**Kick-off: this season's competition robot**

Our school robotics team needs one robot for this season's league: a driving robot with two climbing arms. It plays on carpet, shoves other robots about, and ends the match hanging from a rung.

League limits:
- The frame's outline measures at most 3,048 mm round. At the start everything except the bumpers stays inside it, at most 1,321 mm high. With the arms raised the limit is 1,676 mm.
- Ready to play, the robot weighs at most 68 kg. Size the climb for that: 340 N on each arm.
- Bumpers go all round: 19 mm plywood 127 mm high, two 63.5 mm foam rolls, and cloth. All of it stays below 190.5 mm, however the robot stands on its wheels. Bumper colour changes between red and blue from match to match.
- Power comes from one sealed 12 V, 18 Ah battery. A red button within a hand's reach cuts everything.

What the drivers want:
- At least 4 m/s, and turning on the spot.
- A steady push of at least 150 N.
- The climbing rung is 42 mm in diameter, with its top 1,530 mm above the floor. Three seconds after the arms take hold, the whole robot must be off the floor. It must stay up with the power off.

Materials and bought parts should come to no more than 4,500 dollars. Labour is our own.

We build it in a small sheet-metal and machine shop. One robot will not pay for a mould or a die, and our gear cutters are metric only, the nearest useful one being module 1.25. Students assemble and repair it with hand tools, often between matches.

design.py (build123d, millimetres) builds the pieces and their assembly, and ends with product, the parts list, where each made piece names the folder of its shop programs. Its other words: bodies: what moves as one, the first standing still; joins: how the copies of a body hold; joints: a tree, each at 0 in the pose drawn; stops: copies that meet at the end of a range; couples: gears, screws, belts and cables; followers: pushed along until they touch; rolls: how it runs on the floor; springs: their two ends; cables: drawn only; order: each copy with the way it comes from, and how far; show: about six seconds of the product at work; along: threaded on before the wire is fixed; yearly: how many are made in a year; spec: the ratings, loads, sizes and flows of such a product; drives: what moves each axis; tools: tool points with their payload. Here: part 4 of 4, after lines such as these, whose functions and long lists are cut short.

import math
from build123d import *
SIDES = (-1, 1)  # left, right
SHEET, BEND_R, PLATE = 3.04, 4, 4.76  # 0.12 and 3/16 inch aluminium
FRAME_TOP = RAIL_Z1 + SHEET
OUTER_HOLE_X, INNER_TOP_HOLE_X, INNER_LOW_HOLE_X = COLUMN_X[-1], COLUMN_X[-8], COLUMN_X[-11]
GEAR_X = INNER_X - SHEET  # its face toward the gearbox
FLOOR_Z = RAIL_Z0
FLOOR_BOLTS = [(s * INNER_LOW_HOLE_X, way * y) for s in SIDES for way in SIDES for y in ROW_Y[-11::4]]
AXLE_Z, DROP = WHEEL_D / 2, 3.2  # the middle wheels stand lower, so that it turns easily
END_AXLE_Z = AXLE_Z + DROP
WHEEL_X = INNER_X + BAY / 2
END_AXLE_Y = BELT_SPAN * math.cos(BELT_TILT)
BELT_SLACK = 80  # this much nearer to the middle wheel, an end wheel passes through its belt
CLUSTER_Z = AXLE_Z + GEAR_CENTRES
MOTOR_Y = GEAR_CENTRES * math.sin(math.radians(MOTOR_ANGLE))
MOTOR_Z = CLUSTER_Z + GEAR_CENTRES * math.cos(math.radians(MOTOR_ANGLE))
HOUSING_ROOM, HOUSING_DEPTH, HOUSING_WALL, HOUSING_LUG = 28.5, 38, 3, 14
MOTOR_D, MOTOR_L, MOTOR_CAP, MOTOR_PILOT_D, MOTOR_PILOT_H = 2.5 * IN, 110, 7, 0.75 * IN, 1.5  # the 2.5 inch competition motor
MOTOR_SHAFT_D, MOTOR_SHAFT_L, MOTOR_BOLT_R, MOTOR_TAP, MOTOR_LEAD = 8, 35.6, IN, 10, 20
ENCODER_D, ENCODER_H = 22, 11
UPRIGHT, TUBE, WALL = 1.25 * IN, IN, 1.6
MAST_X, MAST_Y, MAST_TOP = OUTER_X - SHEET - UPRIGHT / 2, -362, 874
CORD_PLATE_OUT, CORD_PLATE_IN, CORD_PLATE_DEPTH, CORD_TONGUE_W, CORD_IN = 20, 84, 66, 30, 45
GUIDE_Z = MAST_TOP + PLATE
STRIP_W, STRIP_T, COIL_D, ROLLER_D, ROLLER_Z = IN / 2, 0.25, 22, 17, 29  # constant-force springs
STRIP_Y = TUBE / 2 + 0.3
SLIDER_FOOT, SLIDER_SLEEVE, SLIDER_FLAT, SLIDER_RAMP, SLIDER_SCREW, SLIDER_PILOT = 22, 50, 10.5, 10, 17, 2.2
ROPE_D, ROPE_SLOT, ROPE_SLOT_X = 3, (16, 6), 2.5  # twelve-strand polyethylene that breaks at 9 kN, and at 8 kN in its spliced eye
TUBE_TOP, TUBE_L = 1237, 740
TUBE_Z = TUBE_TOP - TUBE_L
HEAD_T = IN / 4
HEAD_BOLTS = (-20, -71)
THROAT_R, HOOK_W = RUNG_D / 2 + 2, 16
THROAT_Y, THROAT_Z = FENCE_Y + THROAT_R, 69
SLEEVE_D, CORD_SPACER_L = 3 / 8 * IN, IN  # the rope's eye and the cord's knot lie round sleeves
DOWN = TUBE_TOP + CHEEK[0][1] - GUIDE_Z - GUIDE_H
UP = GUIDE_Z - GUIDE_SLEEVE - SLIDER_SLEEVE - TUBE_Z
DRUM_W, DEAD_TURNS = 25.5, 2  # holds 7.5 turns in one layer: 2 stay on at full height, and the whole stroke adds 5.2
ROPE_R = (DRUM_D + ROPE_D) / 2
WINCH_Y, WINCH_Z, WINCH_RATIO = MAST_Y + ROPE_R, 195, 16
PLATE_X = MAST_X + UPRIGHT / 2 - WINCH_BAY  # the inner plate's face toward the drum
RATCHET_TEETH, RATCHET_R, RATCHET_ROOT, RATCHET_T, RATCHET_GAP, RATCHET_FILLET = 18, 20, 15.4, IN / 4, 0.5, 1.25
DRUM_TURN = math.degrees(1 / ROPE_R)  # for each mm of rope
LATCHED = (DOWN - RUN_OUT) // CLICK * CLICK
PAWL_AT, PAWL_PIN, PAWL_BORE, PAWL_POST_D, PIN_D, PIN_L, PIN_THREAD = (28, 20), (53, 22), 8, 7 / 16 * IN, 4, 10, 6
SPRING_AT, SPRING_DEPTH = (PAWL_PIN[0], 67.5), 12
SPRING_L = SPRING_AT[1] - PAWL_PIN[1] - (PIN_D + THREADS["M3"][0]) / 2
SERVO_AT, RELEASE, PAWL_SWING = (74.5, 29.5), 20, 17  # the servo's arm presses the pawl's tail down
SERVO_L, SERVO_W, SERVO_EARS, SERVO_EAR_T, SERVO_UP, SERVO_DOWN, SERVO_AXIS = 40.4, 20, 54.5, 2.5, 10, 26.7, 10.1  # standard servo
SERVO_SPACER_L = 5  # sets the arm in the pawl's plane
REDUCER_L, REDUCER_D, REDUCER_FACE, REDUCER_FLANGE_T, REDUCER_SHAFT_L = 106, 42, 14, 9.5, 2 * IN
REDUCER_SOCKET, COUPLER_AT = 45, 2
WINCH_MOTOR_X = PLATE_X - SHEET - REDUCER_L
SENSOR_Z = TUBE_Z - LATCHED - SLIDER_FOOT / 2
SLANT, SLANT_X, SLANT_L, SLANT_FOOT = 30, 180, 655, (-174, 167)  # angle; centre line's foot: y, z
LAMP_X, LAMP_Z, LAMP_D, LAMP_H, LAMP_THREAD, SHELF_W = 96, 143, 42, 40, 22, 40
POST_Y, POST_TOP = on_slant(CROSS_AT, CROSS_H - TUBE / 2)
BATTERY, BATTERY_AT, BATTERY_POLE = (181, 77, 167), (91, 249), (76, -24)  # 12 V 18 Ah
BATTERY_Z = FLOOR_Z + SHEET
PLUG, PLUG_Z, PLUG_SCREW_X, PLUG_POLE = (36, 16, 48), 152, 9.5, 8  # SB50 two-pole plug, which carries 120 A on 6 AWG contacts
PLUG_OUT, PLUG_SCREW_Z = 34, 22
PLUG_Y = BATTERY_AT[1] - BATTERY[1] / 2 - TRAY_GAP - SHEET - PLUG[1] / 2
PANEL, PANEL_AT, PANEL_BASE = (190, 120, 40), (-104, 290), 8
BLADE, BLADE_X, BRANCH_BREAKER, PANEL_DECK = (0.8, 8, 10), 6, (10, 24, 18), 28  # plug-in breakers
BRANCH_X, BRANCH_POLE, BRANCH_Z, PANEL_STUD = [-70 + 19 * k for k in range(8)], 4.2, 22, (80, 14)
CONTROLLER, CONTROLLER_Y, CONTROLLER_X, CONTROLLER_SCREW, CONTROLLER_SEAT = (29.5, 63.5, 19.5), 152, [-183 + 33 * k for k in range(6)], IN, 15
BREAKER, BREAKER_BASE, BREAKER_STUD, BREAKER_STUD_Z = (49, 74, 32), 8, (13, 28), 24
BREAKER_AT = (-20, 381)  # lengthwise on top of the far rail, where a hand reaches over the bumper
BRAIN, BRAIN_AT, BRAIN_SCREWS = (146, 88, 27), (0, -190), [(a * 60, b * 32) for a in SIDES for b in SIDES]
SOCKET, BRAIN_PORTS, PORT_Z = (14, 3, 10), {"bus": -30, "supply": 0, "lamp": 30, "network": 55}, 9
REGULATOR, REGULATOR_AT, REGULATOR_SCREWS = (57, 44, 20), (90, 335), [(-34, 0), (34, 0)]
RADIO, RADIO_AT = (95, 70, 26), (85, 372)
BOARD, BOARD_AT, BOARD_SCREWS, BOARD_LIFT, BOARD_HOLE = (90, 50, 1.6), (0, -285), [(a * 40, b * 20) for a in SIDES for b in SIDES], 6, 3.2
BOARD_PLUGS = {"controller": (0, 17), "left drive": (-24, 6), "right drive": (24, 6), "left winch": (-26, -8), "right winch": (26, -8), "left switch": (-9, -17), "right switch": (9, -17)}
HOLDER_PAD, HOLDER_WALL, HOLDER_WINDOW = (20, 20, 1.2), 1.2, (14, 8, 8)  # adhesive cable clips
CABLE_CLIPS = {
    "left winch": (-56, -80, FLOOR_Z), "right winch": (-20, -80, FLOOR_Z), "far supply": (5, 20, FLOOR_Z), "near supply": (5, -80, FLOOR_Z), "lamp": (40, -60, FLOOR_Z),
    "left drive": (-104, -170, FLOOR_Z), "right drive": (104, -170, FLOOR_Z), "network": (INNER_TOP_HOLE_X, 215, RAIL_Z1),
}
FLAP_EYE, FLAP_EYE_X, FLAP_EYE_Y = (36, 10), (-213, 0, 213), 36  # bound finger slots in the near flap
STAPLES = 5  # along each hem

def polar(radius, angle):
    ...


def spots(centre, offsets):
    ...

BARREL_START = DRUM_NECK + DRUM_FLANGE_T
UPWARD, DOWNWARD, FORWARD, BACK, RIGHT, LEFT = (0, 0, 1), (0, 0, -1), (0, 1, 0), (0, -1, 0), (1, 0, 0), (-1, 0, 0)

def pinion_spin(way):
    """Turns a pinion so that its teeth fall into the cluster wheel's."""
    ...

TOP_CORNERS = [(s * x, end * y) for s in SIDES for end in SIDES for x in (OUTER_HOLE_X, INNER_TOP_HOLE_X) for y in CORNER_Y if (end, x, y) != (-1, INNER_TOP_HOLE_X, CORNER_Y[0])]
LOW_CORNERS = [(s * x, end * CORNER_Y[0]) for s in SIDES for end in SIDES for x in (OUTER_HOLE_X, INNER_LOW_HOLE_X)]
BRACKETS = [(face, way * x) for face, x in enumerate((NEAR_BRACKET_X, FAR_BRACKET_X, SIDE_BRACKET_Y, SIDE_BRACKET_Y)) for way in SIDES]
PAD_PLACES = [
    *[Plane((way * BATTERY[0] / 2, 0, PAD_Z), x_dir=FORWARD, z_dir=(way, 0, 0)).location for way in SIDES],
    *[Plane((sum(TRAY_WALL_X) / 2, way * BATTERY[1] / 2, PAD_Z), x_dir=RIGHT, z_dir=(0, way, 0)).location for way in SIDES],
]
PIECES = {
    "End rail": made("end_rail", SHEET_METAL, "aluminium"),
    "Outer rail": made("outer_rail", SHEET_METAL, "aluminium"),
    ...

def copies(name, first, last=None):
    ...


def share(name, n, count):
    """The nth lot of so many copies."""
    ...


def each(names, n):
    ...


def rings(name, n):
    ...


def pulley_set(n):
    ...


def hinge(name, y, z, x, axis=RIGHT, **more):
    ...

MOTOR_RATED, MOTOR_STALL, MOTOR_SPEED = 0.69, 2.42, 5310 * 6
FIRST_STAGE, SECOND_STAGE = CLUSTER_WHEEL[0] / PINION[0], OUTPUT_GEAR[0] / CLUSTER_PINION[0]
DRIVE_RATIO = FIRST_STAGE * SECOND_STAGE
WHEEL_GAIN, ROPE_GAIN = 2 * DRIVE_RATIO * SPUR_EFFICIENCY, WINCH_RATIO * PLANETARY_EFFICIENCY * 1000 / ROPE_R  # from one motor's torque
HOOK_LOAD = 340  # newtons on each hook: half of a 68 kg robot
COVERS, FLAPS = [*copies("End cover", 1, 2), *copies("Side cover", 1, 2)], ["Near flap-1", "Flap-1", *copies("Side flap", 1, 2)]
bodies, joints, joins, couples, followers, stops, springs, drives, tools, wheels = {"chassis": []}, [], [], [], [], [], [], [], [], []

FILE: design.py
for n, (s, side) in enumerate(zip(SIDES, ("left", "right")), 1):
    drive, cluster, slide, winch, release, latch = (f"{side} {name}" for name in ("drive", "cluster", "hook", "winch", "release", "pawl"))
    bodies[drive] = [
        *each("Output shaft, Output gear, Shaft clip, Hub, Shaft spacer, Hex bearing inner, End bearing inner, Encoder disc", n), f"Pocket bearing inner-{2 * n - 1}",
        *each("Wheel core, Wheel tread", 3 * n - 1), *pulley_set(4 * n - 2), *pulley_set(4 * n - 1),
    ]
    bodies[cluster] = [*each("Cluster shaft, Cluster wheel, Cluster pinion, Cluster bearing inner", n), f"Pocket bearing inner-{2 * n}"]
    joints += [hinge(drive, 0, AXLE_Z, s * WHEEL_X, LEFT), hinge(cluster, 0, CLUSTER_Z, s * GEAR_X, LEFT)]
    couples.append({"follows": cluster, "drive": drive, "ratio": -SECOND_STAGE, "between": each("Cluster pinion, Output gear", n)})
    wheels.append([drive, f"Wheel tread-{3 * n - 1}"])
    drives.append({"joint": drive, "by": [f"Motor can-{2 * n}", f"Motor rotor-{2 * n}"], "rated": MOTOR_RATED * WHEEL_GAIN, "peak": MOTOR_STALL * WHEEL_GAIN, "speed": MOTOR_SPEED / DRIVE_RATIO})
    joins += [[f"Encoder case-{n}", f"Gearbox housing-{n}", "glue"], [f"Encoder disc-{n}", f"Output shaft-{n}", "press"]]  # the case has an adhesive back
    joins += [[f"{ring} outer-{n}", f"{seat}-{n}", "press"] for ring, seat in (("Cluster bearing", "Inner rail"), ("Hex bearing", "Inner rail"), ("End bearing", "Outer rail"))]
    joins += [[bush, f"Gearbox housing-{n}", "press"] for name in ("Motor bush", "Housing bush") for bush in share(name, n, 4)]
    for k, (way, end) in enumerate(zip(SIDES, ("near", "far")), 2 * n - 1):
        motor, wheel, core = f"{side} motor {k - 2 * n + 2}", f"{side} {end} wheel", 3 * n - 1 + way
        driven, driving = 4 * n - (3 if way < 0 else 0), 4 * n - (2 if way < 0 else 1)
        bodies[motor] = each("Motor rotor, Pinion, Key, Push clip", k)
        bodies[wheel] = [*each("Wheel core, Wheel tread", core), *pulley_set(driven), *share("Wheel bearing outer", k, 2)]
        joints += [hinge(motor, s * way * MOTOR_Y, MOTOR_Z, s * (GEAR_X - HOUSING_DEPTH), LEFT), hinge(wheel, way * END_AXLE_Y, END_AXLE_Z, s * WHEEL_X, LEFT)]
        couples += [
            {"follows": motor, "drive": cluster, "ratio": -FIRST_STAGE, "between": [f"Pinion-{k}", f"Cluster wheel-{n}"]},
            {"follows": wheel, "drive": drive, "between": [f"Pulley-{driven}", f"Pulley-{driving}"], "belt": f"Belt-{k}"},
        ]
        wheels.append([wheel, f"Wheel tread-{core}"])
        joins += [
            [f"Push clip-{k}", f"Motor rotor-{k}", "clamp"], [f"Pocket bearing outer-{k}", f"Gearbox housing-{n}", "press"],
            [f"Wheel bearing outer-{2 * k - 1}", f"Pulley-{driven}", "press"], [f"Wheel bearing outer-{2 * k}", f"Wheel core-{core}", "press"],
        ]
        # The strip runs off its coil, and pulls the slider up with the same force all the way
        springs.append({"copy": f"Lift spring-{k}", "from": ["chassis", [s * MAST_X, MAST_Y + way * STRIP_Y, GUIDE_Z + ROLLER_Z]], "to": [slide, [s * MAST_X, MAST_Y + way * SLIDER_FLAT, TUBE_Z - SLIDER_SCREW]]})

    bodies[slide] = [*each("Sliding tube, Slider, Magnet, Crush sleeve, Hook, Horn, Cord bolt, Head bolt, Cord spacer, Cord nut, Cheek spacer, Cheek screw, Cheek nut", n), f"Crush sleeve-{n + 2}", *share("Cheek", n, 2), *share("Head nut", n, 2), *share("Strip screw", n, 2)]
    bodies[winch] = [*each("Reducer shaft, Drum, Ratchet", n), f"Hex bearing inner-{n + 2}"]
    bodies[f"{winch} motor"], bodies[release], bodies[latch] = [*each("Motor rotor, Key", n + 4), f"Reducer input-{n}"], each("Servo spline, Servo arm, Arm screw", n), each("Pawl, Pawl pin", n)
    joints += [
        # The pawl is lifted only to pay out, once the winch has wound in enough to unload it; winding in, it clicks over the teeth
        {"name": slide, "type": "slide", "on": "chassis", "moves": slide, "at": [s * MAST_X, MAST_Y, MAST_TOP], "axis": UPWARD, "range": [-DOWN, UP], "after": {release: RELEASE}},
        hinge(winch, WINCH_Y, WINCH_Z, s * MAST_X, LEFT),
        hinge(f"{winch} motor", WINCH_Y, WINCH_Z, s * WINCH_MOTOR_X, LEFT),
        hinge(release, WINCH_Y + SERVO_AT[0], WINCH_Z + SERVO_AT[1], s * PLATE_X, range=[0, RELEASE]),
        hinge(latch, WINCH_Y + PAWL_AT[0], WINCH_Z + PAWL_AT[1], s * PLATE_X, LEFT, range=[0, PAWL_SWING]),  # as far as the servo's arm lifts it
    ]
    couples += [
        {"follows": winch, "drive": slide, "ratio": DRUM_TURN, "cable": True},  # the rope only pulls down, and the springs keep it taut
        {"follows": f"{winch} motor", "drive": winch, "ratio": WINCH_RATIO, "between": each("Reducer input, Reducer shaft", n), "unit": True},
    ]
    followers.append({"joint": latch, "between": each("Pawl, Ratchet, Servo arm", n), "toward": -1})
    stops += [{"joint": slide, "at": UP, "between": each("Slider, Guide", n)}, {"joint": slide, "at": -DOWN, "between": [f"Cheek-{2 * n - 1}", f"Guide-{n}"]}]
    hooked = [[s * (PLATE_X + SPRING_DEPTH), WINCH_Y + PAWL_PIN[0], WINCH_Z + PAWL_PIN[1] + PIN_D / 2 + z] for z in (SPRING_L, 0)]
    springs.append({"copy": f"Pawl spring-{n}", "from": ["chassis", hooked[0]], "to": [latch, hooked[1]]})
    drives += [
        # The brake is the ratchet and its pawl, which hold the hook against rising only
        {"joint": slide, "by": each("Motor can, Motor rotor", n + 4), "rated": MOTOR_RATED * ROPE_GAIN, "peak": MOTOR_STALL * ROPE_GAIN, "speed": MOTOR_SPEED / WINCH_RATIO / DRUM_TURN, "brake": True},
        {"joint": release, "by": each("Servo case, Servo spline", n), "rated": 0.33, "peak": 1, "speed": 350},
    ]
    # The payload is the robot itself: the rung pulls each hook up
    tools.append({"on": f"Hook-{n}", "at": [s * (MAST_X + TUBE / 2 + HEAD_T / 2), MAST_Y + THROAT_Y, TUBE_TOP + THROAT_Z + THROAT_R], "payload_kg": HOOK_LOAD / 10})
    joins += [[f"Upright-{n}", name, "weld"] for name in ("Top crossbar-1", "Low crossbar-1", f"Cord plate-{n}")]  # TIG
    joins += [
        [f"Slider-{n}", f"Sliding tube-{n}", "glue"], [f"Magnet-{n}", f"Slider-{n}", "glue"], [f"Bottom switch-{n}", f"Upright-{n}", "glue"],  # epoxy; the switch has an adhesive back
        [f"Hex bearing outer-{n + 2}", f"Outer winch plate-{n}", "press"],
        [f"Slanted member-{n}", "Crosspiece-1", "weld"], [f"Tube plug-{n}", f"Slanted member-{n}", "press"], [f"Cable tie-{n}", f"Slanted member-{n}", "tie"],
    ]
    joins += [[f"{kind} roll-{k}", f"{kind} board-{n}", "glue"] for kind in ("End", "Side") for k in (2 * n - 1, 2 * n)]  # taped on before the cover
    joins += [[f"End board-{n}", f"Side board-{k}", "glue"] for k in (1, 2)] + [[f"Pole boot-{n}", "Battery-1", "press"]]
    joins += [[f"End cover-{n}", f"Side cover-{k}", "sew"] for k in (1, 2)] + [[f"Side flap-{n}", flap, "sew"] for flap in FLAPS[:2]]
for k, (cover, flap) in enumerate(zip(COVERS, FLAPS), 1):
    joins += [[tape, cover, "sew"] for tape in share("Hook tape", k, 2)] + [[tape, flap, "sew"] for tape in share("Loop tape", k, 2)]
joins += [[name, "Near flap-1", "sew"] for name in copies("Slot patch", 1, len(FLAP_EYE_X))]
joins += [[name, "Power panel-1", "press"] for name in (*copies("Motor breaker", 1, 6), *copies("Control breaker", 1, 2))]  # their blades plug into spring contacts
joins += [["Post-1", name, "weld"] for name in ("Crosspiece-1", "Post foot-1", "Lamp shelf-1")]
joins += [["Radio-1", "End rail-2", "glue"], ["Battery strap-1", "Battery-1", "tie"]]  # the radio sits on mounting tape, and the strap closes on itself
joins += [[name, "Battery tray-1", "glue"] for name in copies("Battery pad", 1, len(PAD_PLACES))]  # adhesive backs
joins += [[f"Cable clip-{k}", "Floor panel-1" if z == FLOOR_Z else "Inner rail-2", "glue"] for k, (_, _, z) in enumerate(CABLE_CLIPS.values(), 1)]  # adhesive backs
joins += [[f"Clinch nut-{k}", ("End rail-1", "End rail-2", "Outer rail-1", "Outer rail-2")[face], "press"] for k, (face, _) in enumerate(BRACKETS, 1)]


def put(names, way=None, travel=40):
    names = [names] if isinstance(names, str) else names
    return {"put": names, "from": way, "travel": travel} if way else {"put": names}


def by_way_of(names, *path):
    return {"put": names, "path": list(path)}


def in_place(names, how):
    return {"put": names, "in_place": how}


def group(name, *steps):
    return {"group": name, "steps": list(steps)}


def gearbox_steps(s, n):
    out, back = (s, 0, 0), (-s, 0, 0)
    motors, steps = (2 * n - 1, 2 * n), []
    for k, way in zip(motors, SIDES):
        spin = math.radians(pinion_spin(way))
        steps.append(group(f"drive motor {k}", put(each("Motor can, Motor caps, Motor rotor", k)), put(f"Key-{k}", (0, s * math.sin(spin), math.cos(spin)), 10)))
    return [
        *steps,
        group(f"output {n}", put(f"Output shaft-{n}"), put(f"Shaft clip-{n}", DOWNWARD, 25), put(f"Output gear-{n}", out, 120)),
        group(f"inner rail {n}", put(f"Inner rail-{n}"), put(rings("Cluster bearing", n), back, 20), put(rings("Hex bearing", n), back, 20)),
        group(
            f"gearbox {n}", put(f"Gearbox housing-{n}"), *[put(rings("Pocket bearing", k), out, 50) for k in motors],
            put(share("Motor bush", n, 4), out, 50), put(share("Housing bush", n, 4), back, 50),
            *[put(f"@drive motor {k}", back, 50) for k in motors], put(share("Motor screw", n, 4), out, 60),
            put(share("Pinion", n, 2), out, 50), put(share("Push clip", n, 2), out, 30),
            put(f"Cluster shaft-{n}", out, 50), put(f"Cluster wheel-{n}", out, 50), put(f"@output {n}", out, 60), put(f"Cluster pinion-{n}", out, 130),
            put(each("Encoder case, Encoder disc", n), back, 130), put(f"@inner rail {n}", out, 140),
            put(share("Gearbox screw", n, 4), out), put(share("Gearbox nut", n, 4), back, 30),
        ),
    ]


def wheel_steps(s, n):
    out, back = (s, 0, 0), (-s, 0, 0)
    steps = [
        group(
            f"middle wheel {n}", put(each("Wheel core, Wheel tread", 3 * n - 1)), put(f"Pulley-{4 * n - 2}", back), put(f"Hub-{n}", back, 50), put(pulley_set(4 * n - 2)[1:], back, 50),
            put(f"Pulley-{4 * n - 1}", out), put(pulley_set(4 * n - 1)[1:], out, 50),
        ),
        put(f"@middle wheel {n}", out, 120), put(f"Shaft spacer-{n}", out, 70),
    ]
    for k, end, number in ((2 * n - 1, -1, 4 * n - 3), (2 * n, 1, 4 * n)):
        face, other = (s * end, 0, 0), (-s * end, 0, 0)
        steps.append(group(
            f"end wheel {k}", put(each("Wheel core, Wheel tread", 3 * n - 1 + end)), put(rings("Wheel bearing", 2 * k), other, 20), put(f"Middle spacer-{k}", face, 60), put(f"Pulley-{number}", face),
            put(pulley_set(number)[1:], face, 50), put(rings("Wheel bearing", 2 * k - 1), face, 20),
        ))
    near, far = 2 * n - 1, 2 * n
    return [
        *steps,
        in_place(share("Belt", n, 2), "wound"),  # endless: each is hung on the middle wheel's pulley, and its end wheel is hooked into the loop and drawn out to the axle's hole
        put([f"Short spacer-{near}", f"Long spacer-{far}"], out, 120),  # each hangs on the tip of its bolt, which is only started in the rail until the wheel is in line
        *[by_way_of([f"@end wheel {k}"], [5 * s, 0, 0], [0, -end * BELT_SLACK, 0], [120 * s, 0, 0]) for k, end in zip((near, far), SIDES)],
        put(share("Axle bolt", n, 2), back, 120), put([f"Long spacer-{near}", f"Short spacer-{far}"], out, 60),
        put(share("Standoff", n, 4), out, 100), put(share("Inner standoff screw", n, 4), back, 25),
        group(f"outer rail {n}", put(f"Outer rail-{n}"), put(rings("End bearing", n), back, 20), put(share("Clinch nut", n + 2, 2), DOWNWARD, 10)),
        # The output shaft pilots the outer rail by its bearing; the rail floats on its screws until they are tightened
        put(f"@outer rail {n}", out, 50), put(share("Outer standoff screw", n, 4), out), put(share("Axle nut", n, 2), out, 30),
    ]


def winch_steps(s, n):
    out, back = (s, 0, 0), (-s, 0, 0)
    plate = "Left winch plate-1" if s < 0 else "Right winch plate-1"
    return [
        group(f"keyed motor {n}", put(each("Motor can, Motor caps, Motor rotor", n + 4)), put(f"Key-{n + 4}", UPWARD, 10)),
        group(f"winch motor {n}", put(each("Reducer case, Reducer shaft, Reducer input", n)), put(f"@keyed motor {n}", back, 50), put(share("Motor screw", n + 4, 2), out, 25)),
        group(f"pawl {n}", put(f"Pawl-{n}"), put(f"Pawl pin-{n}", out, 30)),
        group(f"winch plate {n}", put(f"Outer winch plate-{n}"), put(rings("Hex bearing", n + 2), back, 20)),
        group(
            f"winch {n}", put(plate), put(f"@winch motor {n}", back, 60), put(each("Servo case, Servo spline", n), back, 40), put(share("Servo spacer", n, 2), FORWARD, 30), put(share("Servo screw", n, 2), back),
            put(f"Ratchet-{n}", out, 60), put(f"Drum-{n}", out, 60), put(f"@pawl {n}", UPWARD, 30), put(f"Pawl post-{n}", out, 50),
            by_way_of([f"Servo arm-{n}"], [5 * s, 0, 0], [0, 0, 40]), put(f"Spring anchor-{n}", out), put(f"Anchor nut-{n}", back, 15), put(f"Pawl spring-{n}", FORWARD, 30), put(f"Arm screw-{n}", out, 30),
            put(share("Winch spacer", n, 2), out, 50), put(f"@winch plate {n}", out, 30), put(share("Reducer screw", n, 2), out, 70), put(f"Mast screw-{5 * n}", out, 70), put(f"Mast nut-{5 * n}", back, 30),
        ),
    ]


def slide_steps(s, n):
    out, back = (s, 0, 0), (-s, 0, 0)
    horn = put(f"Horn-{n}", RIGHT, 20)
    rollers = [group(f"roller {k}", put(f"Spring roller-{k}"), put(f"Roller bush-{k}", out, 20)) for k in (2 * n - 1, 2 * n)]
    return [
        *rollers,
        group(
            f"slide {n}", put(f"Sliding tube-{n}"), put(f"Slider-{n}", DOWNWARD, 80), put(f"Magnet-{n}", back, 10), put(f"Guide-{n}", UPWARD, 500),
            in_place(share("Lift spring", n, 2), "threaded"),  # each coil goes in on its roller, and its strip is drawn down through the guide
            *[put(f"@{roller['group']}", UPWARD, 30) for roller in rollers], put(share("Roller nut", n, 2), back, 20), put(share("Roller screw", n, 2), out, 50),
            put(f"Strip screw-{2 * n - 1}", BACK, 20), put(f"Strip screw-{2 * n}", FORWARD, 20),
        ),
        put(f"@slide {n}", UPWARD, 450), put(share("Guide screw", n, 2), DOWNWARD, 25), put([f"Crush sleeve-{n}", f"Crush sleeve-{n + 2}"], out),
        put(f"Hook-{n}", out, 20), put(f"Cheek-{2 * n}", out, 20), put(f"Cheek-{2 * n - 1}", back, 20), horn,
        put(each("Cord bolt, Head bolt", n), out, 110), put(share("Head nut", n, 2), back, 60), put(f"Cord spacer-{n}", back, 50), put(f"Cord nut-{n}", back, 20),
        put(f"Cheek spacer-{n}", BACK, 30), put(f"Cheek screw-{n}", out, 70), put(f"Cheek nut-{n}", back, 20), put(f"Bottom switch-{n}", back, 20),
    ]


def bumper_steps():
    outs = (BACK, FORWARD, LEFT, RIGHT)
    faces = list(zip(outs, (FORWARD, BACK, RIGHT, LEFT), ("End", "End", "Side", "Side"), (1, 2, 1, 2)))
    steps = [put("End board-1"), put(copies("Side board", 1, 2), FORWARD), put("End board-2", FORWARD)]
    steps += [put(share("Board corner screw", n, 4), out, 60) for n, out in enumerate(outs[:2], 1)]
    steps += [put(name, out, 80) for out, _, kind, n in faces for name in share(f"{kind} roll", n, 2)]
    for k, cover in enumerate(COVERS, 1):
        tapes = [put(each("Hook tape, Loop tape", tape), way, 10) for tape, way in ((2 * k - 1, UPWARD), (2 * k, DOWNWARD))]
        steps += [group(f"cover {k}", put(cover), *tapes), in_place([f"@cover {k}"], "wound")]  # wrapped round the rolls
    steps += [put(share("Staple", k, 2 * STAPLES), back, 20) for k, (_, back, _, _) in enumerate(faces, 1)]
    for k, (face, _) in enumerate(BRACKETS, 1):
        steps += [put(f"Bumper bracket-{k}", faces[face][1]), put(share("Bracket screw", k, 2), faces[face][1], 30)]
    steps.append(group("near flap", put(FLAPS[0]), put(copies("Slot patch", 1, len(FLAP_EYE_X)), DOWNWARD)))
    return steps + [in_place([flap], "wound") for flap in ("@near flap", *FLAPS[1:])]  # drawn over as one ring


def bolted(screw, nut, count, way):
    """Screws from that way, and their nuts from the other."""
    return [put(copies(screw, 1, count), way), put(copies(nut, 1, count), tuple(-v for v in way), 15)]


def corner_steps(top_x, low_x):
    """The screws that join one side rail to the end rails; the nuts come in from the flanges' open side."""
    steps = []
    for name, places, x, way in (("Top corner", TOP_CORNERS, top_x, 1), ("Low corner", LOW_CORNERS, low_x, -1)):
        for n, y in [(n, y) for n, (at_x, y) in enumerate(places, 1) if at_x == x]:
            clear = [[0, math.copysign(60, -y), 0], [0, 0, 100]] if abs(x) == INNER_LOW_HOLE_X else [[math.copysign(120, x), 0, 0]]
            steps += [put(f"{name} screw-{n}", (0, 0, way)), by_way_of([f"{name} nut-{n}"], [0, 0, -12 * way], *clear)]
    return steps


DOWN_SLANT = (0, *polar(-1, math.radians(SLANT)))
BOTH = list(zip(SIDES, (1, 2)))
order = [
    *[step for s, n in BOTH for step in gearbox_steps(s, n)],
    put("@gearbox 1"), put(copies("Cross tie", 1, 2), RIGHT), put(share("Tie screw", 1, 2), LEFT), put("@gearbox 2", RIGHT, 200), put(share("Tie screw", 2, 2), RIGHT),
    group("near rail", put("End rail-1"), put(share("Clinch nut", 1, 2), DOWNWARD, 10)),
    group("far rail", put("End rail-2"), put(share("Clinch nut", 2, 2), DOWNWARD, 10), put(["Main breaker-1", "Off button-1"], UPWARD), *bolted("Breaker screw", "Breaker nut", 2, UPWARD)),
    put("@near rail", BACK, 60), put("@far rail", FORWARD, 60),
    *[step for s, n in BOTH for step in (*corner_steps(s * INNER_TOP_HOLE_X, s * INNER_LOW_HOLE_X), *wheel_steps(s, n), *corner_steps(s * OUTER_HOLE_X, s * OUTER_HOLE_X))],
    group(
        "floor", put("Floor panel-1"), put(copies("Cable clip", 1, len(CABLE_CLIPS) - 1), UPWARD), put("Power panel-1", UPWARD), *bolted("Panel screw", "Panel nut", 4, UPWARD),
        put([*copies("Motor breaker", 1, 6), *copies("Control breaker", 1, 2)], UPWARD),
        put(copies("Motor controller", 1, 6), UPWARD), *bolted("Controller screw", "Controller nut", 12, UPWARD),
        put("Robot controller-1", UPWARD), put(copies("Robot controller screw", 1, 4), DOWNWARD), put("Regulator-1", UPWARD), *bolted("Regulator screw", "Regulator nut", 2, UPWARD),
        put(copies("Board spacer", 1, 4), UPWARD), put("Sensor board-1", UPWARD), *bolted("Board screw", "Board nut", 4, UPWARD),
        put("Battery tray-1", UPWARD, 60), *bolted("Tray screw", "Tray nut", 4, DOWNWARD), put(copies("Battery pad", 1, len(PAD_PLACES)), UPWARD, 160),
        put(["Robot plug-1", "Battery plug-1"], BACK), put(copies("Plug screw", 1, 2), BACK),
    ),
    put("@floor", DOWNWARD, 220), *bolted("Floor screw", "Floor nut", len(FLOOR_BOLTS), DOWNWARD), put("Radio-1", UPWARD), put(f"Cable clip-{len(CABLE_CLIPS)}", UPWARD),
    put("Battery-1", UPWARD, 200), put(copies("Pole boot", 1, 2), UPWARD, 30), in_place(["Battery strap-1"], "tied"),
    group(
        "slanted frame", put("Crosspiece-1"), put("Slanted member-1", LEFT), put("Slanted member-2", RIGHT), put("Post-1", DOWNWARD), put("Post foot-1", DOWNWARD), put("Lamp shelf-1", RIGHT),
        put(copies("Tube plug", 1, 2), DOWN_SLANT, 20), in_place(copies("Cable tie", 1, 2), "tied"),
        put("Signal lamp-1", UPWARD, 30), put("Lamp nut-1", DOWNWARD, 30),
    ),
    *[step for s, n in BOTH for step in (put(f"Foot plate-{n}", (-s, 0, 0)), put(share("Foot plate screw", n, 2), (-s, 0, 0)), put(share("Foot plate nut", n, 2), (s, 0, 0), 12))],
    put("@slanted frame", UPWARD, 200), put(copies("Crush sleeve", 7, 8), UPWARD), put(copies("Post screw", 1, 2), DOWNWARD, 60), put(copies("Post nut", 1, 2), UPWARD, 20),
    *[step for s, n in BOTH for step in (put(f"Crush sleeve-{n + 4}", (-s, 0, 0)), put(f"Foot spacer-{n}", UPWARD), put(f"Member bolt-{n}", (s, 0, 0), 90), put(f"Member nut-{n}", (-s, 0, 0), 20))],
    *[step for s, n in BOTH for step in winch_steps(s, n)],
    group(
        "mast", put("Upright-1"), put(["Top crossbar-1", "Low crossbar-1"], RIGHT), put("Upright-2", RIGHT), put(copies("Cord plate", 1, 2), UPWARD),
        *[step for s, n in BOTH for step in (
            put(f"@winch {n}", DOWNWARD, 80), put(f"Winch packer-{n}", BACK, 50), put(share("Mast sleeve", n, 4), (s, 0, 0), 60),
            put(copies("Mast screw", 5 * n - 4, 5 * n - 1), (s, 0, 0), 70), put(copies("Mast nut", 5 * n - 4, 5 * n - 1), (-s, 0, 0), 20),
        )],
    ),
    put("@mast", UPWARD, 100), put(copies("Mast foot screw", 1, 4), UPWARD),
    by_way_of(["Mast foot nut-1", "Mast foot nut-3"], [0, 0, -15], [0, 120, 0], [0, 0, 100]), by_way_of(["Mast foot nut-2", "Mast foot nut-4"], [0, 0, -15], [0, 40, 0], [0, 0, -100]),
    *[step for s, n in BOTH for step in (put(share("Gusset screw", n, 4), (s, 0, 0)), by_way_of(share("Gusset nut", n, 4), [-12 * s, 0, 0], [0, 0, -100]), *slide_steps(s, n))],
    group("bumper", *bumper_steps()), put("@bumper", UPWARD, 1400), put(copies("Bumper screw", 1, len(BRACKETS)), UPWARD, 30),
]


# ---------------------------------------------------------------- cables
#
# Rails
#   12 V   battery, 18 Ah -> plug -> 120 A main breaker, whose red button stops everything -> power panel; 6 AWG
#   12 V   six 40 A branches -> motor controllers (60 A, 100 A for 2 s) -> motors; 10 AWG
#   12 V   10 A branch -> robot controller; 10 A branch -> regulator (2 A) -> radio; 18 AWG
#    6 V   robot controller, 2.2 A -> release servos
#    5 V   robot controller, 1 A -> sensor board -> encoders and bottom switches
# Loads and inputs
#   drive motors, 2 left and 2 right     motor controllers 1, 2 and 5, 6      red and black pairs
#   winch motors, left and right         motor controllers 3 and 4            red and black pairs; held to 40 A, slowed by the encoders, stopped by the switches
#   pawls (the winches' brakes)          servos on pulse outputs 0 and 1      three-core leads; let in before the climb, kept in by springs
#   drive and winch encoders             sensor board, four-pin plugs         four-core leads
#   bottom switches                      sensor board, three-pin plugs        three-core leads
#   sensor board                         robot controller's digital inputs    twelve-core lead
#   motor controllers and power panel    robot controller's CAN port          yellow twisted pair, from each to the next
#   signal lamp                          robot controller's lamp output       two-core lead
#   radio                                robot controller's network port      orange patch lead

MAIN_WIRE, MOTOR_WIRE, THIN_WIRE, SIGNAL_LEAD, PATCH_LEAD, CORD_D, KNOT_D, KNOT_L = 7.5, 4, 2.2, 3, 5, 3, 9, 66
POLES = {1: "red rubber", -1: "black rubber"}
PLUG_HEIGHT, CAN_LOOP, KNOT_UNDER = 7, 10.5, 12
DRUM_TURNS = DEAD_TURNS + UP * DRUM_TURN / 360


def lead(d, finish, leaves, *points, arrives):
    """A cable on the chassis, from a terminal to a terminal."""
    ways = [leaves, *[tuple((Vector(c) - Vector(b)).normalized() + (Vector(b) - Vector(a)).normalized()) for a, b, c in zip(points, points[1:], points[2:])], arrives]
    return {"d": d, "finish": finish, "through": [["chassis", list(point), list(Vector(way).normalized())] for point, way in zip(points, ways)]}


def clipped(name, aside=0, way=-1):
    """Into a clip and out of it, running along y."""
    x, y, z = CABLE_CLIPS[name]
    return [(x + aside, y + end * way * HOLDER_PAD[1] / 2, z + HOLDER_PAD[2] + HOLDER_WINDOW[2] / 2) for end in SIDES]


def battery_pole(pole):
    return BATTERY_AT[0] - pole * BATTERY_POLE[0], BATTERY_AT[1] + BATTERY_POLE[1], BATTERY_Z + BATTERY[2]


def plug_pole(pole, height):
    return BATTERY_AT[0] - pole * PLUG_POLE, PLUG_Y, PLUG_Z + height


def breaker_stud(way, lug):
    """The side of a stud's cap where its lug comes out."""
    return BREAKER_AT[0] - way * BREAKER_STUD[1] + 7 * lug[0], BREAKER_AT[1] + way * BREAKER_STUD[0] + 7 * lug[1], FRAME_TOP + BREAKER_STUD_Z - 6


def panel_stud(pole):
    return PANEL_AT[0] + PANEL_STUD[0], PANEL_AT[1] + pole * PANEL_STUD[1], FLOOR_Z + PANEL[2]


def branch(k, pole):
    return PANEL_AT[0] + BRANCH_X[k] + pole * BRANCH_POLE, PANEL_AT[1] - 3 * PANEL[1] / 8, FLOOR_Z + BRANCH_Z + 8


def on_controller(k, x, y, z=0):
    return CONTROLLER_X[k] + x, CONTROLLER_Y + y, FLOOR_Z + CONTROLLER[2] + z


def brain_port(name, aside=0):
    return BRAIN_AT[0] + BRAIN_PORTS[name] + aside, BRAIN_AT[1] + BRAIN[1] / 2 + SOCKET[1], FLOOR_Z + PORT_Z


def brain_pins(x):
    return BRAIN_AT[0] + x, BRAIN_AT[1] - BRAIN[1] / 2 + 7, FLOOR_Z + BRAIN[2] - 7


def board_plug(name):
    return *spots(BOARD_AT, [BOARD_PLUGS[name]])[0], FLOOR_Z + BOARD_LIFT + BOARD[2] + PLUG_HEIGHT


def on_regulator(x, y):
    return REGULATOR_AT[0] + x, REGULATOR_AT[1] + y, FLOOR_Z + REGULATOR[2]


cables = [
    lead(MAIN_WIRE, POLES[1], UPWARD, battery_pole(1), (12, 222, 290), (49, 210, 330), (86, 198, 290), plug_pole(1, PLUG[2] + PLUG_OUT), arrives=DOWNWARD),
    lead(MAIN_WIRE, POLES[-1], UPWARD, battery_pole(-1), (133, 210, 269), plug_pole(-1, PLUG[2] + PLUG_OUT), arrives=DOWNWARD),
    lead(MAIN_WIRE, POLES[1], DOWNWARD, plug_pole(1, 0), (66, 176, 112), (18, 170, 128), (-16, 212, 160), (-16, 285, 162), (4, 332, 159), breaker_stud(-1, BACK), arrives=FORWARD),
    lead(MAIN_WIRE, POLES[1], LEFT, breaker_stud(1, LEFT), (-88, 364, 158), (-68, 322, 154), (-34, 306, 130), panel_stud(1), arrives=DOWNWARD),
    lead(MAIN_WIRE, POLES[-1], DOWNWARD, plug_pole(-1, 0), (72, 194, 100), (10, 193, 112), (-22, 232, 136), panel_stud(-1), arrives=DOWNWARD),
]
for pole, finish in POLES.items():
    across, along = pole * 12, pole * 3
    for k in range(len(CONTROLLER_X)):
        start, end = branch(k, pole), on_controller(k, across, CONTROLLER_SCREW)
        cables.append(lead(MOTOR_WIRE, finish, UPWARD, start, ((start[0] + end[0]) / 2, 212, 122), end, arrives=DOWNWARD))
    for k, s, way, top in ((0, -1, 1, 152), (1, -1, -1, 162), (4, 1, -1, 140), (5, 1, 1, 152)):
        start, end = on_controller(k, across, -CONTROLLER_SCREW), (s * (GEAR_X - HOUSING_DEPTH - MOTOR_L), way * MOTOR_Y + 2 * along, MOTOR_Z + MOTOR_LEAD)
        over = [((start[0] + end[0]) / 2 + along, 75 + along, top), (s * 55 + along, end[1] + 18, top - 6)] if s < 0 else []
        cables.append(lead(MOTOR_WIRE, finish, UPWARD, start, (start[0] + 12, 105, top - 18), *over, end, arrives=(s, 0, 0)))
    for k, s in ((2, -1), (3, 1)):
        start, end = on_controller(k, across, -CONTROLLER_SCREW), (s * (WINCH_MOTOR_X - MOTOR_L), WINCH_Y + 2 * along, WINCH_Z + MOTOR_LEAD)
        clip = clipped("left winch" if s < 0 else "right winch", along)
        run = [(start[0] + 15, 95, 168), (s * 12 - 30 + along, 30, 160), (clip[0][0], -25, 78), *clip, (clip[0][0], -130, 78), (s * 14 + along, -220, 140), (s * 20 + along, WINCH_Y + 35, 205 + along)]
        cables.append(lead(MOTOR_WIRE, finish, UPWARD, start, *run, end, arrives=(s, 0, 0)))
    cables += [
        lead(THIN_WIRE, finish, UPWARD, branch(6, pole), (-32 + along, 218, 100), (2 + along, 170, 90), (5 + along, 105, 87), (5 + along, 72, 76), *clipped("far supply", along), *clipped("near supply", along), brain_port("supply", along), arrives=BACK),
        lead(THIN_WIRE, finish, UPWARD, branch(7, pole), (-45 + along, 285, 118), (5, 330 - along, 112), on_regulator(-20, -along), arrives=DOWNWARD),
    ]
cables += [
    lead(SIGNAL_LEAD, "black rubber", UPWARD, on_regulator(20, 0), (110, 312, 125), (RADIO_AT[0] + RADIO[0] / 4, RADIO_AT[1] - RADIO[1] / 2 - SOCKET[1], FRAME_TOP + PORT_Z), arrives=FORWARD),
    lead(PATCH_LEAD, "#e8641e rubber", FORWARD, brain_port("network"), (70, -105, 105), (115, -50, 152), (169, 50, 155), (232, 140, 153), *clipped("network", way=1), (236, 300, 160), (192, 362, 162), (RADIO_AT[0] + RADIO[0] / 2 + SOCKET[1], RADIO_AT[1], FRAME_TOP + PORT_Z), arrives=LEFT),
    lead(SIGNAL_LEAD, "black rubber", DOWNWARD, (LAMP_X, POST_Y, LAMP_Z - 22), (92, 96, 92), (78, 76, 76), (64, 40, 60), (44, -15, 59), *clipped("lamp"), brain_port("lamp"), arrives=BACK),
    lead(THIN_WIRE, "yellow rubber", FORWARD, brain_port("bus"), (-40, -112, 115), (-15, -60, 140), (-25, 30, 118), (-18, 110, 118), on_controller(5, 6, 0), arrives=DOWNWARD),
    *[lead(THIN_WIRE, "yellow rubber", UPWARD, on_controller(k + 1, -6, 0), on_controller(k, CAN_LOOP + 6, 0, CAN_LOOP), on_controller(k, 6, 0), arrives=DOWNWARD) for k in range(len(CONTROLLER_X) - 1)],
    lead(THIN_WIRE, "yellow rubber", UPWARD, on_controller(0, -6, 0), (-205, 200, 112), (PANEL_AT[0] - 86, PANEL_AT[1] - 15, FLOOR_Z + PANEL_DECK), arrives=DOWNWARD),
    lead(MOTOR_WIRE, "grey rubber", UPWARD, board_plug("controller"), (0, -248, 93), brain_pins(0), arrives=DOWNWARD),
]
for s, side in zip(SIDES, ("left", "right")):
    inward = (-s, 0, 0)
    cables += [
        lead(SIGNAL_LEAD, "white rubber", inward, (s * (GEAR_X - HOUSING_DEPTH - ENCODER_H), 0, AXLE_Z - ENCODER_D / 2), (s * 148, -12, 61), (s * 115, -90, 58), *clipped(f"{side} drive"), (s * 95, -225, 66), (s * 58, -268, 90), board_plug(f"{side} drive"), arrives=DOWNWARD),
        lead(SIGNAL_LEAD, "white rubber", FORWARD, (s * (PLATE_X - SHEET - REDUCER_SOCKET), WINCH_Y + REDUCER_D / 2 + 3, WINCH_Z), (s * 204, -296, 172), (s * 146, -290, 122), (s * 60, -293, 102), board_plug(f"{side} winch"), arrives=DOWNWARD),
        lead(SIGNAL_LEAD, "black rubber", inward, (s * (MAST_X - UPRIGHT / 2 - 6), MAST_Y, SENSOR_Z), (s * 232, -352, 294), (s * 190, -315, 232), (s * 135, -303, 165), (s * 45, -302, 118), board_plug(f"{side} switch"), arrives=DOWNWARD),
        lead(SIGNAL_LEAD, "black rubber", UPWARD, (s * (PLATE_X - SERVO_SPACER_L - SERVO_DOWN), WINCH_Y + SERVO_AT[0], WINCH_Z + SERVO_AT[1] + SERVO_AXIS), (s * 225, -265, 251), (s * 194, -248, 216), (s * 140, -235, 142), (s * 55, -228, 108), brain_pins(s * 25), arrives=DOWNWARD),
    ]

    # The rope's end is tied through the drum's inner flange, and its dead turns take the pull off that knot.
    # It runs up inside the upright and the sliding tube to a spliced eye, which the lower sleeve passes through; knot and eye are not drawn
    first, wound = PLATE_X + RATCHET_GAP + RATCHET_T + BARREL_START + ROPE_D / 2, []
    for eighth in range(round(8 * DRUM_TURNS)):
        c, n = polar(1, (eighth / 8 - DRUM_TURNS) * 2 * math.pi)
        wound.append([f"{side} winch", [s * (first + ROPE_D * eighth / 8), WINCH_Y - ROPE_R * c, WINCH_Z + ROPE_R * n], [0, n, c]])
    inside = ((MAST_X + ROPE_SLOT_X, TUBE_Z - SLIDER_FOOT), (MAST_X, TUBE_TOP + HEAD_BOLTS[1] - SLEEVE_D / 2))
    run = [["chassis", [s * (first + ROPE_D * DRUM_TURNS), MAST_Y, WINCH_Z], UPWARD], *[[f"{side} hook", [s * x, MAST_Y, z], UPWARD] for x, z in inside]]
    cables.append({"d": ROPE_D, "finish": "grey rope", "through": wound + run})

    # A shock cord cushions the top of each rise: it pulls 14 N at most, where the springs have 21 N to spare.
    tail, under, foot, knot, head = ([s * (MAST_X - CORD_IN), MAST_Y, z] for z in (MAST_TOP - KNOT_UNDER, MAST_TOP, GUIDE_Z, GUIDE_Z + KNOT_L, TUBE_TOP + HEAD_BOLTS[0] - SLEEVE_D / 2))
    cables += [
        {"d": CORD_D, "finish": "black rubber", "through": [["chassis", under, UPWARD], [f"{side} hook", head, UPWARD]]},
        *[{"d": KNOT_D, "finish": "black rubber", "through": [["chassis", low, UPWARD], ["chassis", high, UPWARD]]} for low, high in ((tail, under), (foot, knot))],
    ]
product = {
    "name": "Competition robot with two climbing hooks",
    "yearly": 1,
    "pieces": PIECES,
    "bodies": bodies,
    "joins": joins,
    "joints": joints,
    "stops": stops,
    "couples": couples,
    "followers": followers,
    "springs": springs,
    "rolls": {"along": FORWARD, "wheels": wheels},
    "drives": drives,
    "tools": tools,
    "cables": cables,
    "order": order,
    "show": [
        {"move": {"left release": RELEASE, "right release": RELEASE}, "seconds": 0.4},
        {"move": {"left hook": UP, "right hook": UP}, "seconds": 1.2},
        {"move": {"roll": 500}, "seconds": 1.6},
        {"move": {"left release": 0, "right release": 0}, "seconds": 0.4},
        {"move": {"left hook": -LATCHED, "right hook": -LATCHED}, "seconds": 2.2},
    ],
    "spec": {
        "grams": 41000,
        "volts": 12,
        "loads": [{"on": tool["on"], "newtons": HOOK_LOAD, "way": UPWARD, "at": tool["at"]} for tool in tools],
    },
}
